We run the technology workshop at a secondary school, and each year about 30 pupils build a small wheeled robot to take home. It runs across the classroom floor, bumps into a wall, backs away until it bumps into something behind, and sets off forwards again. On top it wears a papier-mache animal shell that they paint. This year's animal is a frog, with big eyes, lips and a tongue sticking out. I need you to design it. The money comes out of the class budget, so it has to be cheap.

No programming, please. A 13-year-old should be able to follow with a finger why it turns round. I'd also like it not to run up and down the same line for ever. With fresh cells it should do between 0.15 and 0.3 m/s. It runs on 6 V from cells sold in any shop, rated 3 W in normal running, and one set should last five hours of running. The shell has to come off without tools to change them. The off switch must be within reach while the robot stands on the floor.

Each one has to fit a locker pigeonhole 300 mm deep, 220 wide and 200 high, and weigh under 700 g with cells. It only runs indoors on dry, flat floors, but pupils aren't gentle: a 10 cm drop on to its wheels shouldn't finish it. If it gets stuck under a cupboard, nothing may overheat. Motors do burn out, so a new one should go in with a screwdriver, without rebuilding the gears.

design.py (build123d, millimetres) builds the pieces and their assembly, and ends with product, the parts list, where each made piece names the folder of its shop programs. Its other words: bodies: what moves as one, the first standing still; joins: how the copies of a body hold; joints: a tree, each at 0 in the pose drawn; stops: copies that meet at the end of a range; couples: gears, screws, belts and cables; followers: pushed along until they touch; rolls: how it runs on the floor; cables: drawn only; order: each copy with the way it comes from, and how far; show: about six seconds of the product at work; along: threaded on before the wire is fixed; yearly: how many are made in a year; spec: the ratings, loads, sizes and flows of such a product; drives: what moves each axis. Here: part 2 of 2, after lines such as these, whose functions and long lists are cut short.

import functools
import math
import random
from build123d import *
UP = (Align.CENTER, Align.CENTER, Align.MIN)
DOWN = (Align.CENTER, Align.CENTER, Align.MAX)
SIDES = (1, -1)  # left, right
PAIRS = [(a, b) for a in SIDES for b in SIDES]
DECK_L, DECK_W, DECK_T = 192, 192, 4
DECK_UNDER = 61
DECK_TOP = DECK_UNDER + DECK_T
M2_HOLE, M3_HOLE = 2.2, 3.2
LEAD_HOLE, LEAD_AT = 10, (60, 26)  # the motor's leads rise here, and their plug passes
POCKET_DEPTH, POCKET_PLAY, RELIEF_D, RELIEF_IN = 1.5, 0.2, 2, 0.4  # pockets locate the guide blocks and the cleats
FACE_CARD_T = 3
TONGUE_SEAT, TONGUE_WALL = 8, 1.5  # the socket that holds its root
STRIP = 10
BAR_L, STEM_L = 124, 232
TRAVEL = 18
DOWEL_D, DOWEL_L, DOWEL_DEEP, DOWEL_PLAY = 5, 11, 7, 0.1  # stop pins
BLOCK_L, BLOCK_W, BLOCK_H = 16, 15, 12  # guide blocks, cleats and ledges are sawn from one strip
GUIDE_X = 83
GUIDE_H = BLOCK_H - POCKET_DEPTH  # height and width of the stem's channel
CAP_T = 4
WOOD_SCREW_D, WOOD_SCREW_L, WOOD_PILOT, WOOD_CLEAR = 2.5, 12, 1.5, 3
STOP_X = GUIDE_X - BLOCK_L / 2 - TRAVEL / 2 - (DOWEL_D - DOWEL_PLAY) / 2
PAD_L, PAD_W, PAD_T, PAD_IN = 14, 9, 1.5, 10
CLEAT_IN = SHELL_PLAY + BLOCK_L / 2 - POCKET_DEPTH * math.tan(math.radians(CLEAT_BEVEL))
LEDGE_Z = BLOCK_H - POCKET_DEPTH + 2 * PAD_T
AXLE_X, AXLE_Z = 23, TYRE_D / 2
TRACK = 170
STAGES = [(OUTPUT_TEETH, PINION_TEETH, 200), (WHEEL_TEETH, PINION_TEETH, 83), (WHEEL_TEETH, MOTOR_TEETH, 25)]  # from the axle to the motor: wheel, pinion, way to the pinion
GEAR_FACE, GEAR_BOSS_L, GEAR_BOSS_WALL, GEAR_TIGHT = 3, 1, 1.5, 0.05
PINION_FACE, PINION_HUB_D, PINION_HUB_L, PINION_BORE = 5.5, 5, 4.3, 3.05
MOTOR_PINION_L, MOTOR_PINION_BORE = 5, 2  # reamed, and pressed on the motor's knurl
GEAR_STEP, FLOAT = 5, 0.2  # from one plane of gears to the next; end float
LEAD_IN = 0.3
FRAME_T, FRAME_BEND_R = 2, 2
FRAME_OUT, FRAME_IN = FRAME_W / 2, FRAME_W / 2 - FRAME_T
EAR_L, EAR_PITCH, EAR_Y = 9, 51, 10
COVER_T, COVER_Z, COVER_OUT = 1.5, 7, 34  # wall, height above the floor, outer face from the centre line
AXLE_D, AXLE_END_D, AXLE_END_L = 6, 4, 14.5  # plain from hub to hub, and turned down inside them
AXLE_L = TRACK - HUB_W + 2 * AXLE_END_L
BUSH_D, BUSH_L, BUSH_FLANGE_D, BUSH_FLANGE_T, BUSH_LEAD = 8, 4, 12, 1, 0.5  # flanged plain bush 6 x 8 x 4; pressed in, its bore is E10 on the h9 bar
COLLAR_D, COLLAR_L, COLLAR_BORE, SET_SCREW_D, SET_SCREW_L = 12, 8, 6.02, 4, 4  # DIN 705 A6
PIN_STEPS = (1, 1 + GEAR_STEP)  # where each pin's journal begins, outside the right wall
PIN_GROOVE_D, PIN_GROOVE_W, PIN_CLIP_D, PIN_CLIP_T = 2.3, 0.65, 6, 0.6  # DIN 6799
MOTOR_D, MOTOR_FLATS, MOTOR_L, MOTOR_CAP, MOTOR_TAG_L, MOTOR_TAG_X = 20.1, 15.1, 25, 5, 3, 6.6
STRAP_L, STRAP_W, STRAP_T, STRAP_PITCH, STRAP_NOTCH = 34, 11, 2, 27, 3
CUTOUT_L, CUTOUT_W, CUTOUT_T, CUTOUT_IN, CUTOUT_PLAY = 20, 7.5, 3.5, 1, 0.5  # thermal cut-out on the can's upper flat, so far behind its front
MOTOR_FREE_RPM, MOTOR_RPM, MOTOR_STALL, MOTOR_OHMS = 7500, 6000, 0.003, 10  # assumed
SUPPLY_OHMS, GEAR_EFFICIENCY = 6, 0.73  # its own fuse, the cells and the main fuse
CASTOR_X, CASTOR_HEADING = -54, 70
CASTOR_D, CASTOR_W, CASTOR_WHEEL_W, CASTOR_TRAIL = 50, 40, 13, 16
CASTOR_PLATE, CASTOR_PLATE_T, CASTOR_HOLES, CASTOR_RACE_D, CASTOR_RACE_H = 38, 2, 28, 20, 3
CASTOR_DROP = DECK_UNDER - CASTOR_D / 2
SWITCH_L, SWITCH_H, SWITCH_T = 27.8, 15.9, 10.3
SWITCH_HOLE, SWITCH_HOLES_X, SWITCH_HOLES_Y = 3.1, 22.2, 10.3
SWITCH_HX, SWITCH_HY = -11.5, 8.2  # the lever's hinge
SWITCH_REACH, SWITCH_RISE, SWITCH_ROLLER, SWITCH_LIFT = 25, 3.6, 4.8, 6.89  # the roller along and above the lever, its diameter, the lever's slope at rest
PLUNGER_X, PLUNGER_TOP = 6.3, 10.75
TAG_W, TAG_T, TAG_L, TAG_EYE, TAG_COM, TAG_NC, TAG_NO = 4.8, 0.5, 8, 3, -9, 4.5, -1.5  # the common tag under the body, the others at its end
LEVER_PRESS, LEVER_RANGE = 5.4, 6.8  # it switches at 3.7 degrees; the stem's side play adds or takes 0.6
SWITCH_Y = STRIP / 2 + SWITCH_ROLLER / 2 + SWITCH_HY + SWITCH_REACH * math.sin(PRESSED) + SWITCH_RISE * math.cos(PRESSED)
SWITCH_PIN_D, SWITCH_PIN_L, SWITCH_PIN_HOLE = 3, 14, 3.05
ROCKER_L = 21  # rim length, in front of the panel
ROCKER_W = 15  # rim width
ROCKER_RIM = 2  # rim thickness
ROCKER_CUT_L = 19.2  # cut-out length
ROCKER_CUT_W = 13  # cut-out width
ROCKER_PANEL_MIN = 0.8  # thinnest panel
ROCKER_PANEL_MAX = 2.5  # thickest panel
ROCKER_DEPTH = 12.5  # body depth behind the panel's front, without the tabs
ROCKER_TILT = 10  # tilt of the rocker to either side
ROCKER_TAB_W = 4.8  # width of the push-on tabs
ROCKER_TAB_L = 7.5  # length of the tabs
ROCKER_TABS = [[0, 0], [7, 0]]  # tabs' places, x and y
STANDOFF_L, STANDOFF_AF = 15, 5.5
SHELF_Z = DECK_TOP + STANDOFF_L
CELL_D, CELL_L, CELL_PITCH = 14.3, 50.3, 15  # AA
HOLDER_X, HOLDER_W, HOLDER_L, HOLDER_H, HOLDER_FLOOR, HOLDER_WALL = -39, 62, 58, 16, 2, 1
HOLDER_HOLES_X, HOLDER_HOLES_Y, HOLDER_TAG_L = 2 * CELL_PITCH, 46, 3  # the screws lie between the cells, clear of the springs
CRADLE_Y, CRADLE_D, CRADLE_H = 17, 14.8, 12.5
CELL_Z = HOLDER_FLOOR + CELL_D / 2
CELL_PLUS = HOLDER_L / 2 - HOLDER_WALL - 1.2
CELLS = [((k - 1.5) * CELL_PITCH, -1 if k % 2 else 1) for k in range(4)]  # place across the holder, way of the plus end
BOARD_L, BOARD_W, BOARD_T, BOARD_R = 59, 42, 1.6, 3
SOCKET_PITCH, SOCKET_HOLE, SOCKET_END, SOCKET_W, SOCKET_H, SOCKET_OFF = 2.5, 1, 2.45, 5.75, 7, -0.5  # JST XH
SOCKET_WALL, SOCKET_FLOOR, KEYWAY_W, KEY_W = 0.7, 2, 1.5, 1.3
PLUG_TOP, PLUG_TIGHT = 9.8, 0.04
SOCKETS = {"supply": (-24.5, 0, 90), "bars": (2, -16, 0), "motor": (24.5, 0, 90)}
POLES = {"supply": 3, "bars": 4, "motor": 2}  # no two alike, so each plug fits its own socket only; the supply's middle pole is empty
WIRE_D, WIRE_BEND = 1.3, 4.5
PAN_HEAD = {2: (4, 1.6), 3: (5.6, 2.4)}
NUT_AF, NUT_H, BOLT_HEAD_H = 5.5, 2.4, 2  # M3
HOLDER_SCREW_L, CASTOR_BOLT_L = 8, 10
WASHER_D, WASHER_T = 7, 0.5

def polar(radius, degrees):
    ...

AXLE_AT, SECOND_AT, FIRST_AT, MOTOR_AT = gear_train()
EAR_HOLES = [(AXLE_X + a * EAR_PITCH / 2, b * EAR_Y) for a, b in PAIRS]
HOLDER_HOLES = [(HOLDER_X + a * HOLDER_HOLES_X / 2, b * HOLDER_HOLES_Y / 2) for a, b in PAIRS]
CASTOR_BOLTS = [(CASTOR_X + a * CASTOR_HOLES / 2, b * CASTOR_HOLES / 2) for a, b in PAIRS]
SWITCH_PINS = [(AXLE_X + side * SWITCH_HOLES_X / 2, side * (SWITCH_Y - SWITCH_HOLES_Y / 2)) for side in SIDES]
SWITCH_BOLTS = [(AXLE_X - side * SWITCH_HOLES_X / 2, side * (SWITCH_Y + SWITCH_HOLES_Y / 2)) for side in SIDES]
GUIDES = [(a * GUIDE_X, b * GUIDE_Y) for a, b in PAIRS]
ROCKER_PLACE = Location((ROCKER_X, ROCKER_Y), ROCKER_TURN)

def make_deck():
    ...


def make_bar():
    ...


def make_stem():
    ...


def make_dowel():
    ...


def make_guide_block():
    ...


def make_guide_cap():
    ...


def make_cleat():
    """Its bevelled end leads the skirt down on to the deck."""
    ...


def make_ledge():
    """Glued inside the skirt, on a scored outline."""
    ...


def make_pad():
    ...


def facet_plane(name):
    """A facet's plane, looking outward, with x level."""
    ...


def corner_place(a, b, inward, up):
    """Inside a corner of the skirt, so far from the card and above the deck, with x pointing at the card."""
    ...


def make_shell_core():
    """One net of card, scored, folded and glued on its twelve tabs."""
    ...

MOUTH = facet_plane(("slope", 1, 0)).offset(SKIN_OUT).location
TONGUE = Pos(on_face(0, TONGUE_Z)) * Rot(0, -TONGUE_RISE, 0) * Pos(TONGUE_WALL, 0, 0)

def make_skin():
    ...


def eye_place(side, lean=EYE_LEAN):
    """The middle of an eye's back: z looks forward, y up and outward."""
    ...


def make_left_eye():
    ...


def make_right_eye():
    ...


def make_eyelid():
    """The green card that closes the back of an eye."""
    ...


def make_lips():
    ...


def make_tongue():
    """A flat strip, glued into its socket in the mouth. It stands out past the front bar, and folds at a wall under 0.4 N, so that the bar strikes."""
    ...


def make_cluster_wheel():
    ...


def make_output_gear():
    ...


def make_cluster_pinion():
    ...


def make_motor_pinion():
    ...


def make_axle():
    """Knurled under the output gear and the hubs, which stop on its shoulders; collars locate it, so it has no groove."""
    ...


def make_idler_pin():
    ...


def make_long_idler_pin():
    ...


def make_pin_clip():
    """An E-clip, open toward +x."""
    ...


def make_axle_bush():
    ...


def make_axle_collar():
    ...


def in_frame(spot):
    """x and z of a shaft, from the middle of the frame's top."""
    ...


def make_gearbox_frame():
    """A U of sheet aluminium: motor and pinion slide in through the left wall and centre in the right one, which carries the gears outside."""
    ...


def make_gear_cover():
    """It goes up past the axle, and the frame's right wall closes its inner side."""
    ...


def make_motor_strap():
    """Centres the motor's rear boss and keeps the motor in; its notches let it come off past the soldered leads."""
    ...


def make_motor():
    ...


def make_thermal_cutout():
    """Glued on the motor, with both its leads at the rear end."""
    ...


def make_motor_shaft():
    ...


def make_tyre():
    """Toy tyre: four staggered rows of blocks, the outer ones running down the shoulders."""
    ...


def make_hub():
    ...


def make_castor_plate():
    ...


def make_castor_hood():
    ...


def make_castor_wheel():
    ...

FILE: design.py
# ---------------------------------------------------------------- electrics

def make_switch_case():
    mid = SWITCH_T / 2
    with BuildPart() as case:
        Box(SWITCH_L, SWITCH_H, SWITCH_T, align=UP)
        fillet(case.edges().filter_by(Axis.Z), 1)
        with Locations(*[(SWITCH_HX, SWITCH_HY - 0.05, z) for z in (1.2, SWITCH_T - 1.2)]):
            Box(3, 2, 2.4)  # ears that hold the lever's pin
        with Locations((SWITCH_HX, SWITCH_HY, mid)):
            Cylinder(0.8, SWITCH_T - 2, mode=Mode.SUBTRACT)
        with Locations(*[(side * SWITCH_HOLES_X / 2, -side * SWITCH_HOLES_Y / 2) for side in SIDES]):
            Cylinder(SWITCH_HOLE / 2, SWITCH_T, align=UP, mode=Mode.SUBTRACT)
        with Locations((0, 0, SWITCH_T)):
            Box(14, 8, 0.5, mode=Mode.SUBTRACT)  # the sunk field for the ratings
        with Locations(Location((PLUNGER_X, SWITCH_H / 2, mid), (90, 0, 0))):
            Cylinder(2, 12, mode=Mode.SUBTRACT)
        with Locations((TAG_COM, -SWITCH_H / 2 - TAG_L, mid)):  # common
            Box(TAG_T, TAG_L, TAG_W, align=(Align.CENTER, Align.MIN, Align.CENTER))
            with Locations((0, TAG_EYE, 0)):
                Cylinder(0.8, 2, rotation=(0, 90, 0), mode=Mode.SUBTRACT)
        with Locations(*[(SWITCH_L / 2 + TAG_L, y, mid) for y in (TAG_NC, TAG_NO)]):  # normally closed, normally open
            Box(TAG_L, TAG_T, TAG_W, align=(Align.MAX, Align.CENTER, Align.CENTER))
            with Locations((-TAG_EYE, 0, 0)):
                Cylinder(0.8, 2, rotation=(90, 0, 0), mode=Mode.SUBTRACT)
    return case.part


def make_switch_lever():
    with BuildPart() as lever:
        with Locations(Location((SWITCH_HX, SWITCH_HY, SWITCH_T / 2), (0, 0, SWITCH_LIFT))):
            Cylinder(0.7, SWITCH_T - 2.2)  # the pin that it swings on
            with Locations((SWITCH_REACH / 2, 0.65, 0)):
                Box(SWITCH_REACH, 0.5, 4.4)
            with Locations(*[(SWITCH_REACH, 2.1, side * 1.95) for side in SIDES]):
                Box(3, 3.4, 0.5)  # cheeks
            with Locations((SWITCH_REACH, SWITCH_RISE, 0)):
                Cylinder(SWITCH_ROLLER / 2, 3.2)
                Cylinder(0.8, 5)
        with Locations(Location((PLUNGER_X, PLUNGER_TOP + 0.1, SWITCH_T / 2), (90, 0, 0))):
            Cylinder(1.5, 4, align=UP)  # the plunger, which follows the lever
    return lever.part


def make_switch_pin():
    with BuildPart() as pin:
        Cylinder(SWITCH_PIN_D / 2, SWITCH_PIN_L, align=UP)
        chamfer(pin.edges().filter_by(GeomType.CIRCLE), LEAD_IN)
    return pin.part


def make_rocker_housing():
    with BuildPart() as housing:
        with Locations((0, 0, ROCKER_RIM / 2)):
            Box(ROCKER_L, ROCKER_W, ROCKER_RIM)
        fillet(housing.edges().filter_by(Axis.Z), 1)
        chamfer(housing.faces().sort_by(Axis.Z)[-1].edges(), 0.5)
        with Locations((0, 0, -ROCKER_DEPTH / 2)):
            Box(ROCKER_CUT_L - 0.3, ROCKER_CUT_W - 0.3, ROCKER_DEPTH)
        with BuildSketch(Plane.XZ):  # snap wedges at both ends; their slopes take every panel thickness
            end = ROCKER_CUT_L / 2 - 0.2
            Polygon((end, -ROCKER_PANEL_MIN), (end + 0.75, -ROCKER_PANEL_MAX - 0.4), (end, -ROCKER_DEPTH * 0.65), align=None)
            mirror(about=Plane.YZ)
        extrude(amount=ROCKER_CUT_W * 0.22, both=True)
        with Locations((0, 0, -2.5 - ROCKER_L / 10)):  # well for the rocker
            Box(ROCKER_CUT_L - 2.3, ROCKER_CUT_W - 1.7, ROCKER_L, align=(Align.CENTER, Align.CENTER, Align.MIN), mode=Mode.SUBTRACT)
        with Locations(Location((0, 0, ROCKER_RIM / 2), (90, 0, 0))):
            Cylinder(0.65, ROCKER_CUT_W - 0.8, mode=Mode.SUBTRACT)  # the rocker's pivots snap in here
        with Locations(*[(x, y, -ROCKER_DEPTH - ROCKER_TAB_L / 2) for x, y in ROCKER_TABS]):
            Box(0.8, ROCKER_TAB_W, ROCKER_TAB_L)
        with Locations(*[Location((x, y, -ROCKER_DEPTH - ROCKER_TAB_L * 0.6), (0, 90, 0)) for x, y in ROCKER_TABS]):
            Cylinder(ROCKER_TAB_W / 7, 2, mode=Mode.SUBTRACT)
    return housing.part


def make_rocker_rocker():
    r, slope = ROCKER_CUT_L / 2 - 1.3, math.tan(math.radians(ROCKER_TILT))
    top = ROCKER_RIM / 2 + 0.3  # height of the V's bottom above the pivot
    with BuildPart() as level:
        with BuildSketch(Plane.XZ):
            Circle(r)
            Polygon((0, top), (r, top + r * slope), (r, -2), (-r, -2), (-r, top + r * slope), align=None, mode=Mode.INTERSECT)
        extrude(amount=ROCKER_CUT_W / 2 - 1, both=True)
        with Locations(Location((0, 0, 0), (90, 0, 0))):
            Cylinder(0.6, ROCKER_CUT_W - 0.9)
        with BuildSketch(Plane(Location((0.55 * r, 0, top + 0.55 * r * slope), (0, -ROCKER_TILT, 0)))):
            Rectangle(r * 0.4, 0.6)  # I: on
        extrude(amount=-0.2, mode=Mode.SUBTRACT)
        with BuildSketch(Plane(Location((-0.55 * r, 0, top + 0.55 * r * slope), (0, ROCKER_TILT, 0)))):
            Circle(r * 0.2)  # O: off
            Circle(r * 0.2 - 0.5, mode=Mode.SUBTRACT)
        extrude(amount=-0.2, mode=Mode.SUBTRACT)
    with BuildPart() as rocker:
        with Locations(Location((0, 0, ROCKER_RIM / 2), (0, -ROCKER_TILT, 0))):
            add(level.part)
    return rocker.part


def make_cell_holder():
    with BuildPart() as tray:
        Box(HOLDER_W, HOLDER_L, HOLDER_H, align=UP)
        fillet(tray.edges().filter_by(Axis.Z), 1)
        with Locations((0, 0, HOLDER_FLOOR)):
            Box(HOLDER_W - 2 * HOLDER_WALL, HOLDER_L - 2 * HOLDER_WALL, HOLDER_H, align=UP, mode=Mode.SUBTRACT)
            with GridLocations(HOLDER_HOLES_X, HOLDER_HOLES_Y, 2, 2):
                CounterSinkHole(M3_HOLE / 2, 3.36, counter_sink_angle=90)
        with BuildSketch(*[Plane.XZ.offset(side * CRADLE_Y) for side in SIDES]):  # cradles that reach past the cells' middle
            Rectangle(HOLDER_W, CRADLE_H, align=(Align.CENTER, Align.MIN))
            with Locations(*[(x, CELL_Z + 0.2) for x, _ in CELLS]):
                Circle(CRADLE_D / 2, mode=Mode.SUBTRACT)
        extrude(amount=HOLDER_WALL, both=True)
        with Locations((0, 0, HOLDER_H)):  # room for fingers
            Box(2 * HOLDER_W, HOLDER_L / 2, HOLDER_H, mode=Mode.SUBTRACT)
        with Locations(*[(x, -HOLDER_L / 2, CELL_Z) for x, _ in (CELLS[0], CELLS[-1])]):  # the two solder tags
            Box(0.4, HOLDER_TAG_L, 2.5, align=(Align.CENTER, Align.MAX, Align.CENTER))
    return tray.part


def make_cell_contacts():
    """A stud at each cell's plus end, and at the other a conical spring, which the cell presses in."""
    wall = HOLDER_L / 2 - HOLDER_WALL
    reach = wall + CELL_PLUS - CELL_L + 0.3
    with BuildPart() as spring:
        Cone(4, 2.4, reach, align=UP)
        Cone(3.4, 1.8, reach, align=UP, mode=Mode.SUBTRACT)
    with BuildPart() as contacts:
        with Locations(*[(x, side * (wall - 0.2), CELL_Z) for x, _ in CELLS for side in SIDES]):
            Box(11, 0.4, 10)
        with Locations(*[Location((x, way * CELL_PLUS, CELL_Z), (-90 * way, 0, 0)) for x, way in CELLS]):
            Cylinder(2.2, wall - CELL_PLUS, align=UP)
        with Locations(*[Location((x, -way * wall, CELL_Z), (-90 * way, 0, 0)) for x, way in CELLS]):
            add(spring.part)
    return contacts.part


def make_cell():
    with BuildPart() as cell:
        Cylinder(CELL_D / 2, CELL_L - 1.2, align=UP)
        chamfer(cell.edges().filter_by(GeomType.CIRCLE), 0.4)
        Cylinder(2.55, CELL_L, align=UP)
    return cell.part


def socket_place(name):
    x, y, turn = SOCKETS[name]
    return Location((x, y), turn)


def pole_x(name, pole):
    """From the middle of a socket to a pole, counted from 1."""
    return (pole - (POLES[name] + 1) / 2) * SOCKET_PITCH


def make_relay_board():
    with BuildPart() as board:
        with BuildSketch():
            RectangleRounded(BOARD_L, BOARD_W, BOARD_R)
            with GridLocations(EAR_PITCH, 2 * EAR_Y, 2, 2):
                Circle(M3_HOLE / 2, mode=Mode.SUBTRACT)
            for name, poles in POLES.items():
                with Locations(socket_place(name)):
                    with GridLocations(SOCKET_PITCH, 0, poles, 1):
                        Circle(SOCKET_HOLE / 2, mode=Mode.SUBTRACT)
        extrude(amount=BOARD_T)
    return board.part


def make_socket(poles):
    span = (poles - 1) * SOCKET_PITCH
    length = span + 2 * SOCKET_END
    with BuildPart() as socket:
        with Locations((0, SOCKET_OFF)):
            Box(length, SOCKET_W, SOCKET_H, align=UP)
            with Locations((0, 0, SOCKET_FLOOR)):
                Box(length - 2 * SOCKET_WALL, SOCKET_W - 2 * SOCKET_WALL, SOCKET_H, align=UP, mode=Mode.SUBTRACT)
                with GridLocations(span, 0, 2, 1):  # a keyway at each end pole keeps a narrower plug out
                    Box(KEYWAY_W, SOCKET_W, SOCKET_H, align=(Align.CENTER, Align.MIN, Align.MIN), mode=Mode.SUBTRACT)
        with GridLocations(SOCKET_PITCH, 0, poles, 1):
            Box(0.64, 0.64, 3.4, align=DOWN)
    return socket.part


def make_plug(poles):
    span = (poles - 1) * SOCKET_PITCH
    length = span + 2 * SOCKET_END
    with BuildPart() as plug:
        with Locations((0, SOCKET_OFF, SOCKET_FLOOR)):
            Box(length - 2 * SOCKET_WALL + PLUG_TIGHT, SOCKET_W - 2 * SOCKET_WALL + PLUG_TIGHT, PLUG_TOP - SOCKET_FLOOR, align=UP)
            with GridLocations(span, 0, 2, 1):  # keys
                Box(KEY_W, SOCKET_W / 2, SOCKET_H - SOCKET_FLOOR, align=(Align.CENTER, Align.MIN, Align.MIN))
        with Locations((0, SOCKET_OFF, PLUG_TOP)):
            Box(length, SOCKET_W - 2 * SOCKET_WALL, 0.8, align=DOWN)
    return plug.part


# ---------------------------------------------------------------- fasteners

def cross_recess(top, size):
    with Locations((0, 0, top)):
        Box(size, size / 4, size / 2, align=DOWN, mode=Mode.SUBTRACT)
        Box(size / 4, size, size / 2, align=DOWN, mode=Mode.SUBTRACT)


def make_pan_screw(thread, length):
    diameter, height = PAN_HEAD[thread]
    with BuildPart() as screw:
        Cylinder(diameter / 2, height, align=UP)
        fillet(screw.edges().sort_by(Axis.Z)[-1], height / 2)
        Cylinder(thread / 2, length, align=DOWN)
        cross_recess(height, thread)
    return screw.part


def make_countersunk_screw():
    with BuildPart() as screw:
        Cone(1.5, 3.36, 1.86, align=DOWN)
        Cylinder(1.5, HOLDER_SCREW_L, align=DOWN)
        with BuildSketch():
            RegularPolygon(1, 6, major_radius=False)
        extrude(amount=-1.1, mode=Mode.SUBTRACT)
    return screw.part


def make_set_screw():
    with BuildPart() as screw:
        Cylinder(SET_SCREW_D / 2, SET_SCREW_L, align=DOWN)
        chamfer(screw.edges().sort_by(Axis.Z)[0], 0.45)
        with BuildSketch():
            RegularPolygon(1, 6, major_radius=False)
        extrude(amount=-1.5, mode=Mode.SUBTRACT)
    return screw.part


def make_wood_screw():
    with BuildPart() as screw:
        Cone(WOOD_SCREW_D / 2, WOOD_SCREW_D, WOOD_SCREW_D / 2, align=DOWN)
        Cylinder(WOOD_SCREW_D / 2, WOOD_SCREW_L - 3, align=DOWN)
        with Locations((0, 0, -WOOD_SCREW_L)):
            Cone(0.1, WOOD_SCREW_D / 2, 3, align=UP)
        cross_recess(0, WOOD_SCREW_D)
    return screw.part


def hexagon(flats, height, thread):
    with BuildPart() as body:
        with BuildSketch():
            RegularPolygon(flats / 2, 6, major_radius=False)
            Circle(thread / 2, mode=Mode.SUBTRACT)
        extrude(amount=height)
    return body.part


def make_nut():
    return hexagon(NUT_AF, NUT_H, 3)


def make_castor_bolt():
    """Its head lies under the cell holder, where a spanner reaches it from the side."""
    with BuildPart() as bolt:
        with BuildSketch():
            RegularPolygon(NUT_AF / 2, 6, major_radius=False)
        extrude(amount=BOLT_HEAD_H)
        Cylinder(1.5, CASTOR_BOLT_L, align=DOWN)
    return bolt.part


def make_standoff():
    return hexagon(STANDOFF_AF, STANDOFF_L, 3)


def make_washer():
    with BuildPart() as washer:
        Cylinder(WASHER_D / 2, WASHER_T, align=UP)
        Cylinder(M3_HOLE / 2, WASHER_T, align=UP, mode=Mode.SUBTRACT)
    return washer.part


# ---------------------------------------------------------------- places

def on_shaft(spot, out, way=1, turn=0):
    """On a shaft of the gearbox, so far right of the centre line; z points to the right, or with way = -1 to the left."""
    x, z = polar(1, turn)
    return Plane((spot[0], -out, spot[1]), x_dir=(x, 0, z), z_dir=(0, -way, 0)).location


def mesh_turn(wheel, pinion, line):
    """The turn at which a wheel meshes with an unturned pinion that lies in that direction."""
    return line + (line + 180) * pinion / wheel + 180 / wheel


def switch_place(side):
    """The left limit switch is the right one, turned half round."""
    return Location((AXLE_X, side * SWITCH_Y, DECK_TOP), (0, 0, 90 + 90 * side))


FLIP = Rot(180, 0, 0)
SHELL = Pos(0, 0, DECK_TOP)
SLIDER = Pos(TRAVEL / 2, 0, DECK_TOP + STRIP / 2)
CASTOR = Location((CASTOR_X, 0, DECK_UNDER), (0, 0, CASTOR_HEADING))
HOLDER = Pos(HOLDER_X, 0, SHELF_Z)
BOARD = Pos(AXLE_X, 0, SHELF_Z)
ON_BOARD = {name: BOARD * Pos(0, 0, BOARD_T) * socket_place(name) for name in SOCKETS}
MAIN_SWITCH = Pos(0, 0, DECK_UNDER) * ROCKER_PLACE * FLIP
LEVER_HINGE = Pos(SWITCH_HX, SWITCH_HY, SWITCH_T / 2)
FIRST_OUT = FRAME_OUT + PIN_STEPS[0] + FLOAT + PINION_HUB_L  # outer face of the first wheel
OUTPUT_OUT = FIRST_OUT + 2 * GEAR_STEP
CLUSTERS = [(FIRST_AT, FIRST_OUT, STAGES[2]), (SECOND_AT, FIRST_OUT + GEAR_STEP, STAGES[1])]
COLLARS = [on_shaft(AXLE_AT, side * (FRAME_IN - BUSH_FLANGE_T - FLOAT - COLLAR_L / 2), 1, -90) for side in SIDES]

if __name__ == "__main__":
    bar, dowel, block, cap, cleat, ledge, pad = make_bar(), make_dowel(), make_guide_block(), make_guide_cap(), make_cleat(), make_ledge(), make_pad()
    eyelid, tyre, hub, castor_wheel = make_eyelid(), make_tyre(), make_hub(), make_castor_wheel()
    pinion, gear, clip, bush, collar, set_screw = make_cluster_pinion(), make_cluster_wheel(), make_pin_clip(), make_axle_bush(), make_axle_collar(), make_set_screw()
    switch, lever, switch_pin, cell = make_switch_case(), make_switch_lever(), make_switch_pin(), make_cell()
    m2x4, m3x8, m3x10, m3x12, m3x20 = make_pan_screw(2, 4), make_pan_screw(3, 8), make_pan_screw(3, 10), make_pan_screw(3, 12), make_pan_screw(3, 20)
    bolt, nut, washer, standoff, sunk_screw, wood_screw = make_castor_bolt(), make_nut(), make_washer(), make_standoff(), make_countersunk_screw(), make_wood_screw()
    assembly = Compound(children=[
        Pos(0, 0, DECK_UNDER) * make_deck(),  # Deck-1
        *[Pos(x, y, DECK_TOP - POCKET_DEPTH) * block for x, y in GUIDES],  # Guide block
        *[Pos(end * GUIDE_X, 0, DECK_TOP + GUIDE_H) * cap for end in SIDES],  # Guide cap
        *[Pos(x, y, DECK_TOP + GUIDE_H + CAP_T) * wood_screw for x, y in GUIDES],  # Cap screw
        *[corner_place(a, b, CLEAT_IN, -POCKET_DEPTH) * cleat for a, b in PAIRS],  # Cleat
        *[corner_place(a, b, PAD_IN, LEDGE_Z - 2 * PAD_T) * pad for a, b in PAIRS],  # Hook pad
        *[corner_place(a, b, PAD_IN, LEDGE_Z - PAD_T) * pad for a, b in PAIRS],  # Loop pad
        *[corner_place(a, b, BLOCK_W / 2, LEDGE_Z) * ledge for a, b in PAIRS],  # Ledge
        SLIDER * make_stem(),  # Stem-1
        *[SLIDER * Pos(end * (STEM_L - STRIP) / 2, 0, 0) * bar for end in SIDES],  # Bar
        *[SLIDER * Pos(end * STOP_X, 0, STRIP / 2 - DOWEL_DEEP) * dowel for end in SIDES],  # Stop pin
        SHELL * make_shell_core(),  # Shell core-1
        SHELL * make_skin(),  # Skin-1
        SHELL * eye_place(1) * make_left_eye(),  # Left eye-1
        SHELL * eye_place(-1) * make_right_eye(),  # Right eye-1
        *[SHELL * eye_place(side, 0) * Pos(0, 0, -FACE_CARD_T / 2) * Rot(0, 90 - 90 * side, 0) * eyelid for side in SIDES],  # Eyelid
        SHELL * MOUTH * make_lips(),  # Lips-1
        SHELL * TONGUE * make_tongue(),  # Tongue-1
        Pos(AXLE_X, 0, DECK_UNDER) * make_gearbox_frame(),  # Gearbox frame-1
        Pos(AXLE_X, 0, DECK_UNDER) * make_gear_cover(),  # Gear cover-1
        on_shaft(MOTOR_AT, FRAME_IN) * make_motor(),  # Motor-1
        on_shaft(MOTOR_AT, FRAME_IN) * make_motor_shaft(),  # Motor shaft-1
        on_shaft(MOTOR_AT, FRAME_IN) * make_thermal_cutout(),  # Thermal cut-out-1
        on_shaft(MOTOR_AT, -FRAME_OUT - STRAP_T) * make_motor_strap(),  # Motor strap-1
        *[on_shaft(MOTOR_AT, -FRAME_OUT - STRAP_T, -1) * Pos(end * STRAP_PITCH / 2, 0, 0) * m2x4 for end in SIDES],  # Motor screw
        on_shaft(MOTOR_AT, FIRST_OUT + (MOTOR_PINION_L - GEAR_FACE) / 2, -1) * make_motor_pinion(),  # Motor pinion-1
        *[on_shaft(at, out + PINION_FACE, -1) * pinion for at, out, _ in CLUSTERS],  # Cluster pinion
        *[on_shaft(at, out, -1, mesh_turn(*stage)) * gear for at, out, stage in CLUSTERS],  # Cluster wheel
        on_shaft(AXLE_AT, OUTPUT_OUT, -1, mesh_turn(*STAGES[0])) * make_output_gear(),  # Output gear-1
        on_shaft(FIRST_AT, -FRAME_OUT) * make_idler_pin(),  # Idler pin-1
        on_shaft(SECOND_AT, -FRAME_OUT) * make_long_idler_pin(),  # Long idler pin-1
        *[on_shaft(at, out + PINION_FACE + FLOAT + (PIN_GROOVE_W - PIN_CLIP_T) / 2) * clip for at, out, _ in CLUSTERS],  # Pin clip
        *[on_shaft(AXLE_AT, -side * FRAME_IN, side) * bush for side in SIDES],  # Axle bush
        on_shaft(AXLE_AT, -AXLE_L / 2) * make_axle(),  # Axle-1
        *[place * collar for place in COLLARS],  # Axle collar
        *[place * Pos(AXLE_D / 2 + SET_SCREW_L, 0, 0) * Rot(0, 90, 0) * set_screw for place in COLLARS],  # Collar screw
        *[on_shaft(AXLE_AT, -side * TRACK / 2, -side, 30) * hub for side in SIDES],  # Hub
        *[on_shaft(AXLE_AT, -side * TRACK / 2, -side) * tyre for side in SIDES],  # Tyre
        *[Pos(x, y, DECK_UNDER - FRAME_T - (COVER_T if y < 0 else 0)) * FLIP * m3x12 for x, y in EAR_HOLES],  # Drive screw
        Pos(CASTOR_X, 0, DECK_UNDER) * make_castor_plate(),  # Castor plate-1
        CASTOR * make_castor_hood(),  # Castor hood-1
        *[CASTOR * Location((CASTOR_TRAIL, side * CASTOR_W / 2, -CASTOR_DROP), (-90 * side, 0, 0)) * castor_wheel for side in SIDES],  # Castor wheel
        *[Pos(x, y, DECK_TOP) * washer for x, y in CASTOR_BOLTS],  # Washer
        *[Pos(x, y, DECK_TOP + WASHER_T) * bolt for x, y in CASTOR_BOLTS],  # Castor screw
        *[Pos(x, y, DECK_UNDER - CASTOR_PLATE_T) * FLIP * nut for x, y in CASTOR_BOLTS],  # Castor nut
        *[switch_place(side) * switch for side in SIDES],  # Limit switch
        *[switch_place(side) * LEVER_HINGE * Rot(0, 0, -pressed) * LEVER_HINGE.inverse() * lever for side, pressed in zip(SIDES, (0, LEVER_PRESS))],  # Switch lever
        *[Pos(x, y, DECK_UNDER) * switch_pin for x, y in SWITCH_PINS],  # Switch pin
        *[Pos(x, y, DECK_TOP + SWITCH_T) * m3x20 for x, y in SWITCH_BOLTS],  # Switch screw
        *[Pos(x, y, DECK_UNDER) * FLIP * washer for x, y in SWITCH_BOLTS],  # Washer
        *[Pos(x, y, DECK_UNDER - WASHER_T) * FLIP * nut for x, y in SWITCH_BOLTS],  # Switch nut
        MAIN_SWITCH * make_rocker_housing(),  # Main switch-1
        MAIN_SWITCH * make_rocker_rocker(),  # Rocker-1
        *[Pos(x, y, DECK_TOP) * standoff for x, y in EAR_HOLES + HOLDER_HOLES],  # Standoff
        *[Pos(x, y, DECK_UNDER) * FLIP * m3x10 for x, y in HOLDER_HOLES],  # Standoff screw
        HOLDER * make_cell_holder(),  # Cell holder-1
        HOLDER * make_cell_contacts(),  # Cell contacts-1
        *[Pos(x, y, SHELF_Z + HOLDER_FLOOR) * sunk_screw for x, y in HOLDER_HOLES],  # Holder screw
        *[HOLDER * Location((x, way * (CELL_PLUS - CELL_L), CELL_Z), (-90 * way, 0, 0)) * cell for x, way in CELLS],  # Cell
        BOARD * make_relay_board(),  # Relay board-1
        *[Pos(x, y, SHELF_Z + BOARD_T) * m3x8 for x, y in EAR_HOLES],  # Board screw
        ON_BOARD["motor"] * make_socket(POLES["motor"]),  # Socket-1
        ON_BOARD["motor"] * make_plug(POLES["motor"]),  # Plug-1
        ON_BOARD["supply"] * make_socket(POLES["supply"]),  # Three-pole socket-1
        ON_BOARD["supply"] * make_plug(POLES["supply"]),  # Three-pole plug-1
        ON_BOARD["bars"] * make_socket(POLES["bars"]),  # Four-pole socket-1
        ON_BOARD["bars"] * make_plug(POLES["bars"]),  # Four-pole plug-1
    ])


# ---------------------------------------------------------------- product

def copies(name, *numbers):
    return [f"{name}-{n}" for n in numbers]


def two(name):
    return copies(name, 1, 2)


def four(name):
    return copies(name, 1, 2, 3, 4)


def made(name, material, finish):
    return {name: {"folder": name.lower().replace(" ", "_"), "material": material, "finish": finish}}


def bought(name, what, material, finish, grams, **more):
    return {name: {"bought": what, "material": material, "finish": finish, "grams": grams, **more}}


def put(names, way, travel=30):
    return {"put": names, "from": way, "travel": travel}


def tapped(d, pitch, start, end):
    return {"male": False, "d": d, "pitch": pitch, "from": start, "to": end}


def hinge(name, on, at, axis, **more):
    return {"name": name, "type": "hinge", "on": on, "moves": name, "at": list(at), "axis": list(axis), **more}


def wire(colour, *corners):
    """A lead of 0.25 mm2 along straight runs, with a bend at each corner."""
    corners = [Vector(c) for c in corners]
    ways = [(b - a).normalized() for a, b in zip(corners, corners[1:])]
    through = [(corners[0], ways[0])]
    for corner, before, after in zip(corners[1:], ways, ways[1:]):
        back = WIRE_BEND * math.tan(math.radians(before.get_angle(after)) / 2)
        through += [(corner - before * back, before), (corner + after * back, after)]
    through.append((corners[-1], ways[-1]))
    return {"d": WIRE_D, "finish": colour + " plastic", "through": [["chassis", list(spot), list(way)] for spot, way in through]}


def into_plug(name, pole, height):
    """The last two corners of a lead: over its plug at that height, and down into that pole."""
    top = (ON_BOARD[name] * Pos(pole_x(name, pole), 0, PLUG_TOP)).position
    return (top.X, top.Y, height), top


def motor_leads():
    """From the motor's plus tag to the thermal cut-out; and from there and from the minus tag forward, and up through the deck to the plug."""
    plus, minus = [(MOTOR_AT[0] + end * MOTOR_TAG_X, MOTOR_L + MOTOR_TAG_L - FRAME_IN, MOTOR_AT[1]) for end in SIDES]
    near, far = [(MOTOR_AT[0] + end * CUTOUT_W / 4, CUTOUT_IN + CUTOUT_L - FRAME_IN, MOTOR_AT[1] + (MOTOR_FLATS + CUTOUT_T) / 2) for end in SIDES]
    out = plus[1] + WIRE_BEND + 1
    leads = [wire("red", near, (near[0], out, near[2]), (plus[0], out, plus[2]), plus)]
    for pole, end, colour, (x, y, z) in ((1, 1, "red", far), (2, -1, "black", minus)):
        rise, lane = LEAD_AT[0] + end, LEAD_AT[1] - end
        leads.append(wire(colour, (x, y, z), (x, lane, z), (rise, lane, z), (rise, lane, LOOP_Z + end), *into_plug("motor", pole, LOOP_Z + end)))
    return leads


def switch_leads(side, tag, poles):
    """From a limit switch's common tag and from one at its end, out beside the board and up to those poles of the bars' plug."""
    under, end, out = -SWITCH_H / 2 - TAG_L, SWITCH_L / 2 + TAG_L, WIRE_BEND + 1
    runs = [(TAG_COM, under), (TAG_COM, under - out)], [(end, tag), (end + out, tag), (end + out, under)]
    runs = [[(switch_place(side) * Pos(x, y, SWITCH_T / 2)).position for x, y in run] for run in runs]
    return [wire("yellow" if side > 0 else "blue", *run, (run[-1].X, run[-1].Y, LOOP_Z), *into_plug("bars", pole, LOOP_Z)) for pole, run in zip(poles, runs)]


def holder_tag(place):
    return HOLDER_X + place, -HOLDER_L / 2 - HOLDER_TAG_L, SHELF_Z + CELL_Z


def minus_lead():
    """From the holder's minus tag round its side, clear of the cells."""
    (x, y, z), height = holder_tag(CELLS[0][0]), LOOP_Z + 2 * LOOP_STEP
    return wire("black", (x, y, z), (x, y - 6, z), (x, y - 6, height), (HOLDER_X + HOLDER_W / 2, y - 6, height), *into_plug("supply", 3, height))


def plus_leads():
    """From the holder's plus tag to the main switch, and from there over the board to the supply's plug."""
    (x, y, z), height = holder_tag(CELLS[-1][0]), LOOP_Z + LOOP_STEP
    live, switched = [(MAIN_SWITCH * Pos(*tab, -ROCKER_DEPTH - ROCKER_TAB_L)).position for tab in ROCKER_TABS]
    return [wire("red", (x, y, z), (x, live.Y, z), (live.X, live.Y, z), live),
            wire("red", switched, (switched.X, switched.Y, height), *into_plug("supply", 1, height))]


def shuttle(*legs):
    """Steps of a run: where it rolls to, in how many seconds, and what else moves. The castor always trails, so its wheels keep turning one way."""
    steps, here, rolled = [], 0, 0
    for there, seconds, more in legs:
        rolled, here = rolled + abs(there - here), there
        trailing = {f"castor {hand} wheel": -math.degrees(2 * rolled / CASTOR_D) for _, hand, _ in HANDS}
        steps.append({"move": {"roll": there, **trailing, **more}, "seconds": seconds, "steady": True})
    return steps


ABOVE, BELOW, AHEAD, BEHIND, LEFT, RIGHT = [0, 0, 1], [0, 0, -1], [1, 0, 0], [-1, 0, 0], [0, 1, 0], [0, -1, 0]
LOOP_Z, LOOP_STEP = SHELF_Z + BOARD_T + PLUG_TOP + 8, 3  # the lowest leads over the board, and from one layer of them to the next
HANDS = [(1, "left", 1), (-1, "right", 2)]
RATIO = math.prod(wheel / pinion for wheel, pinion, _ in STAGES)
PEAK = MOTOR_STALL * MOTOR_OHMS / (MOTOR_OHMS + SUPPLY_OHMS) * RATIO * GEAR_EFFICIENCY
SOCKET_COPIES, PLUG_COPIES = ["Socket-1", "Three-pole socket-1", "Four-pole socket-1"], ["Plug-1", "Three-pole plug-1", "Four-pole plug-1"]
CASTOR_AXLE = CASTOR * Location((CASTOR_TRAIL, 0, -CASTOR_DROP), (-90, 0, 0))
INWARD = [list(-facet_plane(("corner", a, b)).z_dir) for a, b in PAIRS]
MOTOR_UNIT = f"small brushed DC motor 130, 6 V, {MOTOR_FREE_RPM} rpm, 0.06 A free, 0.6 A stalled, knurled shaft"
WHEEL_UNIT = "toy wheel 55 x 20 with block tread, for a 4 mm axle"
CASTOR_UNIT = "twin-wheel furniture castor 50, 61 high, on a 38 mm plate"
SWITCH_UNIT = "lever microswitch V3, roller lever 25 mm, 5 A 250 V"
ROCKER_UNIT = "rectangular rocker switch 21 x 15, cut-out 19.2 x 13, 1-pole, 6 A"
HOLDER_UNIT = "battery holder 4 x AA, 62 x 58 x 16, solder tags, 6 V"
GREEN, ORANGE, BRIGHT, RUN = "#1f7a50 paint", "#e39a12 plastic", "free-cutting steel 11SMnPb30", 240

product = {
    "name": "Cucabot frog, a bump-and-reverse robot with a papier-mache shell",
    "yearly": 30,
    "pieces": {
        **made("Deck", "plywood", "plywood"),
        **made("Guide block", "pine", "pine"), **made("Guide cap", "pine", "pine"), **made("Cleat", "pine", "pine"), **made("Ledge", "pine", "pine"),
        **made("Stem", "pine", "pine"), **made("Bar", "pine", "pine"), "Stop pin": {"folder": "dowel", "material": "beech", "finish": "beech"},
        **made("Shell core", "card", "#6b4a32 card"), **made("Eyelid", "card", GREEN),
        **made("Skin", "card", GREEN),  # papier-mache: strips of paper pasted in layers, which dry to a card
        **made("Left eye", "PLA", "#eee8e4 plastic"), **made("Right eye", "PLA", "#eee8e4 plastic"), **made("Lips", "PLA", "#a8231f plastic"),
        **made("Tongue", "foam", "#ee6482 foam"),  # EVA craft sheet, 80 kg/m3, modulus 1 to 3 MPa
        "Gearbox frame": {"folder": "gearbox_frame", "material": "aluminium 5052-H32", "finish": "aluminium",
                          "threads": [tapped(2, 0.4, *[[in_frame(MOTOR_AT)[0] + end * STRAP_PITCH / 2, y, in_frame(MOTOR_AT)[1]] for y in (FRAME_OUT, FRAME_IN)]) for end in SIDES]},
        **made("Motor strap", "acetal (POM)", "light grey plastic"),
        **made("Gear cover", "PLA", "dark grey plastic"),
        **made("Motor pinion", "brass C360", "brass"), **made("Cluster pinion", "brass C360", "brass"),
        "Cluster wheel": {"folder": "gear_wheel", "material": "acetal (POM)", "finish": ORANGE}, **made("Output gear", "acetal (POM)", ORANGE),

        **made("Axle", BRIGHT, "steel"), **made("Idler pin", BRIGHT, "steel"), **made("Long idler pin", BRIGHT, "steel"),
        **made("Relay board", "FR4", "green"),
        **bought("Axle bush", "flanged plain bush 6 x 8 x 4, flange 12, plastic", "filled pa6 with solid lubricant", "dark grey plastic", 0.2),
        **bought("Axle collar", "shaft collar DIN 705 A6, 6 x 12 x 8, tapped M4", "steel", "zinc steel", 5, threads=[tapped(SET_SCREW_D, 0.7, [COLLAR_D / 2, 0, 0], [AXLE_D / 2, 0, 0])]),
        **bought("Motor", MOTOR_UNIT, "steel", "zinc steel", 16.1),
        **bought("Motor shaft", MOTOR_UNIT, "steel", "steel", 0.8),
        **bought("Thermal cut-out", "bimetal thermal cut-out 20 x 7.5 x 3.5, opens at 60 C and closes again by itself, both leads at one end", "pbt", "black plastic", 1.5),
        **bought("Hub", WHEEL_UNIT, "PP", "#ece8e4 plastic", 3.3), **bought("Tyre", WHEEL_UNIT, "rubber", "black rubber", 20),
        **bought("Castor plate", CASTOR_UNIT, "zinc steel", "zinc steel", 22), **bought("Castor hood", CASTOR_UNIT, "PP", "black plastic", 15),
        **bought("Castor wheel", CASTOR_UNIT, "PP", "black plastic", 9),
        **bought("Limit switch", SWITCH_UNIT, "pbt", "black plastic", 6.1), **bought("Switch lever", SWITCH_UNIT, "stainless steel 304", "stainless steel", 0.84),
        **bought("Main switch", ROCKER_UNIT, "pa66", "black plastic", 2.8), **bought("Rocker", ROCKER_UNIT, "pa66", "black plastic", 0.9),
        **bought("Cell holder", HOLDER_UNIT, "PP", "black plastic", 11), **bought("Cell contacts", HOLDER_UNIT, "spring steel, nickel plated", "nickel", 3, flexible=True),
        "Cell": {"bought": "CELL AA", "grams": 23},
        **bought("Socket", "JST XH header B2B-XH-A, 2 poles, 3 A", "pa66", "white plastic", 0.25), **bought("Plug", "JST XH plug XHP-2, 2 poles, 3 A", "pa66", "white plastic", 0.2),
        **bought("Three-pole socket", "JST XH header B3B-XH-A, 3 poles, 3 A", "pa66", "white plastic", 0.35), **bought("Three-pole plug", "JST XH plug XHP-3, 3 poles, 3 A", "pa66", "white plastic", 0.3),
        **bought("Four-pole socket", "JST XH header B4B-XH-A, 4 poles, 3 A", "pa66", "white plastic", 0.45), **bought("Four-pole plug", "JST XH plug XHP-4, 4 poles, 3 A", "pa66", "white plastic", 0.4),
        **bought("Hook pad", "self-adhesive hook tape 14 x 9", "pa66", "black plastic", 0.1), **bought("Loop pad", "self-adhesive loop tape 14 x 9", "fabric", "black fabric", 0.1),
        **bought("Standoff", "nylon spacer pillar 15 long, 5.5 across flats, tapped M3 through", "pa66", "natural white nylon", 0.36, threads=[tapped(3, 0.5, [0, 0, z], [0, 0, STANDOFF_L / 2]) for z in (0, STANDOFF_L)]),
        "Drive screw": {"bought": "ISO7045 M3x12"}, "Castor screw": {"bought": "ISO4017 M3x10"}, "Standoff screw": {"bought": "ISO7045 M3x10"},
        "Board screw": {"bought": "ISO7045 M3x8"}, "Holder screw": {"bought": "ISO10642 M3x8"}, "Cap screw": {"bought": "WOOD 2.5x12"},
        "Motor screw": {"bought": "ISO7045 M2x4"}, "Switch screw": {"bought": "ISO7045 M3x20"}, "Switch nut": {"bought": "ISO4032 M3"}, "Switch pin": {"bought": "ISO2338 3x14"},
        "Castor nut": {"bought": "ISO4032 M3"}, "Washer": {"bought": "ISO7089 M3"}, "Collar screw": {"bought": "ISO4026 M4x4"}, "Pin clip": {"bought": "DIN6799 2.3"},
    },
    "bodies": {
        "chassis": ["Deck-1"],
        "bumper": ["Stem-1", *two("Bar"), *two("Stop pin")],
        "wheels": ["Axle-1", "Output gear-1", *two("Hub"), *two("Tyre"), *two("Axle collar"), *two("Collar screw")],
        "first cluster": ["Cluster pinion-1", "Cluster wheel-1"],
        "second cluster": ["Cluster pinion-2", "Cluster wheel-2"],
        "rotor": ["Motor shaft-1", "Motor pinion-1"],
        "castor swivel": ["Castor hood-1"],
        **{f"castor {hand} wheel": [f"Castor wheel-{n}"] for _, hand, n in HANDS},
        **{f"{hand} switch lever": [f"Switch lever-{n}"] for _, hand, n in HANDS},
        "rocker": ["Rocker-1"],
    },
    "joins": [
        *[[name, "Deck-1", "glue"] for name in four("Guide block") + four("Cleat") + two("Switch pin")],
        *[[pad, block, "glue"] for pad, block in zip(four("Hook pad") + four("Loop pad"), four("Cleat") + four("Ledge"))],
        *[[name, "Shell core-1", "glue"] for name in four("Ledge")],
        *[[name, "Stem-1", "glue"] for name in two("Bar") + two("Stop pin")],
        ["Shell core-1", "Deck-1", "rests"],  # the four pairs of pads also hook into each other, and peel when the shell is lifted at an arch
        *[[name, "Skin-1", "glue"] for name in ("Shell core-1", "Left eye-1", "Right eye-1", "Eyelid-1", "Eyelid-2", "Lips-1")],
        ["Eyelid-1", "Left eye-1", "glue"], ["Eyelid-2", "Right eye-1", "glue"], ["Tongue-1", "Lips-1", "glue"],
        *[[f"Cluster wheel-{k}", f"Cluster pinion-{k}", "press"] for k in (1, 2)],
        ["Pin clip-1", "Idler pin-1", "snap"], ["Pin clip-2", "Long idler pin-1", "snap"],
        *[[name, "Axle-1", "press"] for name in ("Output gear-1", *two("Hub"))],
        ["Motor pinion-1", "Motor shaft-1", "press"],
        ["Thermal cut-out-1", "Motor-1", "glue"],
        *[[tyre, hub, "press"] for tyre, hub in zip(two("Tyre"), two("Hub"))],  # stretched over the barrel
        *[[name, "Gearbox frame-1", "press"] for name in ("Idler pin-1", "Long idler pin-1", *two("Axle bush"))],
        ["Main switch-1", "Deck-1", "snap"],
        *[[name, "Cell holder-1", "snap"] for name in four("Cell")],
        *[[socket, "Relay board-1", "solder"] for socket in SOCKET_COPIES],
        *[[plug, socket, "press"] for plug, socket in zip(PLUG_COPIES, SOCKET_COPIES)],  # pushed in by hand and kept by a friction latch
    ],
    "joints": [
        *[hinge(name, "chassis", on_shaft(spot, FRAME_OUT).position, LEFT) for name, spot in (("wheels", AXLE_AT), ("second cluster", SECOND_AT), ("first cluster", FIRST_AT), ("rotor", MOTOR_AT))],
        hinge("castor swivel", "chassis", CASTOR.position, ABOVE),
        *[hinge(f"castor {hand} wheel", "castor swivel", CASTOR_AXLE.position, CASTOR_AXLE.z_axis.direction) for _, hand, _ in HANDS],
        {"name": "bumper", "type": "slide", "on": "chassis", "moves": "bumper", "at": list(SLIDER.position), "axis": AHEAD, "range": [-TRAVEL, 0]},
        *[hinge(f"{hand} switch lever", "chassis", (switch_place(side) * LEVER_HINGE).position, BELOW, range=[-pressed, LEVER_RANGE - pressed]) for (side, hand, _), pressed in zip(HANDS, (0, LEVER_PRESS))],
        hinge("rocker", "chassis", (MAIN_SWITCH * Pos(0, 0, ROCKER_RIM / 2)).position, MAIN_SWITCH.y_axis.direction, range=[0, 2 * ROCKER_TILT]),
    ],
    "stops": [{"joint": "bumper", "at": 0, "between": ["Stop pin-1", "Guide cap-1"]}, {"joint": "bumper", "at": -TRAVEL, "between": ["Stop pin-2", "Guide cap-2"]}],
    "couples": [{"follows": fast, "drive": slow, "ratio": -wheel / pinion, "between": pair} for (wheel, pinion, _), (fast, slow, pair) in zip(STAGES, (
        ("second cluster", "wheels", ["Cluster pinion-2", "Output gear-1"]),
        ("first cluster", "second cluster", ["Cluster pinion-1", "Cluster wheel-2"]),
        ("rotor", "first cluster", ["Motor pinion-1", "Cluster wheel-1"])))],
    "followers": [{"joint": f"{hand} switch lever", "between": [f"Switch lever-{n}", "Stem-1"], "toward": -1} for _, hand, n in HANDS],
    "drives": [{"joint": "wheels", "by": ["Motor-1", "Motor shaft-1"], "rated": round(PEAK * (1 - MOTOR_RPM / MOTOR_FREE_RPM), 3),
                "peak": round(PEAK, 3), "speed": round(MOTOR_RPM * 6 / RATIO), "brake": False}],
    "rolls": {"along": AHEAD, "wheels": [["wheels", name] for name in two("Tyre")]},
    # One rail: 6 V from four AA cells, through the main switch in the plus lead (the only stop device), the three-pole plug J1 and the 1 A resettable fuse F1; 0.21 A running back, 0.6 A stalled.
    # Motor, 0.09 A cruising, 0.13 A at rated torque and 0.37 to 0.47 A stalled: from the reversing relay K1 (2 A), by the two-pole plug J3 and the resettable fuse F2, which holds 0.17 A and is sure to trip at 0.34 A.
    # A thermal cut-out on the motor's can, in one of its leads, opens at 60 C where a stall is too weak to trip F2.
    # K1 and the holding relay K2 have 4.5 V coils of 45 mA, which pull in at 3.2 V and bear 9 V; they get 3.7 V from cells at 1.1 V with the motor stalled.
    # Left limit switch, normally open, closes when the front bar is struck: by poles 1 and 2 of the four-pole plug J2 it pulls in both relays, and the robot backs away.
    # Right limit switch, normally closed, opens when the rear bar is struck: by poles 3 and 4 of J2 it drops both relays, and the robot runs forward.
    # No lead crosses a joint or goes to the shell. Hot glue over each solder tag takes the lead's pull; it isn't drawn
    "cables": [
        *plus_leads(), minus_lead(), *switch_leads(1, TAG_NO, (2, 1)), *switch_leads(-1, TAG_NC, (3, 4)), *motor_leads(),
    ],
    "order": [
        *[{"group": f"cluster {k}", "steps": [put([f"Cluster pinion-{k}"], RIGHT), put([f"Cluster wheel-{k}"], LEFT, 12)]} for k in (1, 2)],
        {"group": "motor", "steps": [put(["Motor-1", "Motor shaft-1"], LEFT), put(["Motor pinion-1"], RIGHT, 12), put(["Thermal cut-out-1"], ABOVE, 12)]},
        {"group": "axle", "steps": [put(["Axle-1"], RIGHT), put(["Output gear-1"], RIGHT, 70)]},
        *[{"group": f"{hand} toy wheel", "steps": [put([f"Hub-{n}", f"Tyre-{n}"], [0, side, 0])]} for side, hand, n in HANDS],
        {"group": "drive", "steps": [
            put(["Gearbox frame-1"], ABOVE), *[{"put": [f"Axle bush-{n}"], "path": [[0, -side * 5, 0], [0, 0, -20]]} for side, _, n in HANDS],
            put(["Idler pin-1", "Long idler pin-1"], RIGHT, 50), put(["@motor"], LEFT, 40), put(["Motor strap-1"], LEFT, 10), put(two("Motor screw"), LEFT, 10),
            put(["@cluster 1"], RIGHT), put(["@cluster 2"], RIGHT),
            put(two("Axle collar"), BELOW, 20), put(["@axle"], RIGHT, 130), put(two("Collar screw"), BELOW, 8),
            put(two("Pin clip"), BEHIND, 8),  # after the axle: the outer clip reaches over the output gear's teeth
            put(["@left toy wheel"], LEFT), put(["@right toy wheel"], RIGHT)]},
        {"group": "slider", "steps": [put(["Stem-1"], ABOVE), put(two("Stop pin"), ABOVE), put(two("Bar"), ABOVE)]},
        {"group": "board", "steps": [put(["Relay board-1"], ABOVE), put(SOCKET_COPIES, ABOVE)]},
        {"group": "shell", "steps": [
            put(["Shell core-1"], ABOVE), *[put([name], way, 10) for name, way in zip(four("Ledge"), INWARD)], put(four("Loop pad"), BELOW, 15),
            put(["Skin-1"], ABOVE, 100),
            put(two("Eyelid"), ABOVE), put(["Left eye-1", "Right eye-1"], ABOVE), put(["Lips-1"], [1, 0, 1]), put(["Tongue-1"], list(TONGUE.x_axis.direction), 2 * TONGUE_SEAT)]},
        put(["Deck-1"], ABOVE), put(four("Guide block") + four("Cleat") + two("Switch pin"), ABOVE), put(four("Hook pad"), ABOVE),
        put(["Main switch-1", "Rocker-1"], BELOW),
        put(["@slider"], ABOVE), put(two("Guide cap"), ABOVE), put(four("Cap screw"), ABOVE),
        *[put([f"Limit switch-{n}", f"Switch lever-{n}"], ABOVE) for n in (1, 2)],  # each is set against the stem, and then clamped
        put(two("Switch screw"), ABOVE), put(copies("Washer", 5, 6), BELOW, 8), put(two("Switch nut"), BELOW, 8),
        put(copies("Standoff", *range(1, 9)), ABOVE), put(four("Standoff screw"), BELOW),
        put(["Castor plate-1", "Castor hood-1", *two("Castor wheel")], BELOW),
        put(four("Washer"), ABOVE), put(four("Castor screw"), ABOVE), put(four("Castor nut"), BELOW, 4),
        put(["@drive"], BELOW), put(["Gear cover-1"], BELOW, 60), put(four("Drive screw"), BELOW, 15),
        put(["Cell holder-1", "Cell contacts-1"], ABOVE), put(four("Holder screw"), ABOVE),
        put(["@board"], ABOVE), put(four("Board screw"), ABOVE), put(PLUG_COPIES, ABOVE),
        put(four("Cell"), ABOVE), put(["@shell"], ABOVE, 60),
    ],
    "show": [
        {"move": {"rocker": 2 * ROCKER_TILT}, "seconds": 0.3},
        *shuttle((RUN / 6, 0.5, {"castor swivel": 180 - CASTOR_HEADING}), (RUN, 1.5, {}), (RUN + TRAVEL, 0.4, {"bumper": -TRAVEL}),
                 (RUN * 3 / 4, 0.8, {"castor swivel": -CASTOR_HEADING}), (TRAVEL, 1.4, {}), (0, 0.4, {"bumper": 0}),
                 (RUN / 6, 0.7, {"castor swivel": 180 - CASTOR_HEADING})),
    ],
    "spec": {"grams": 535, "volts": 6, "watts": 3, "size": [STEM_L, DECK_W, None]},
}
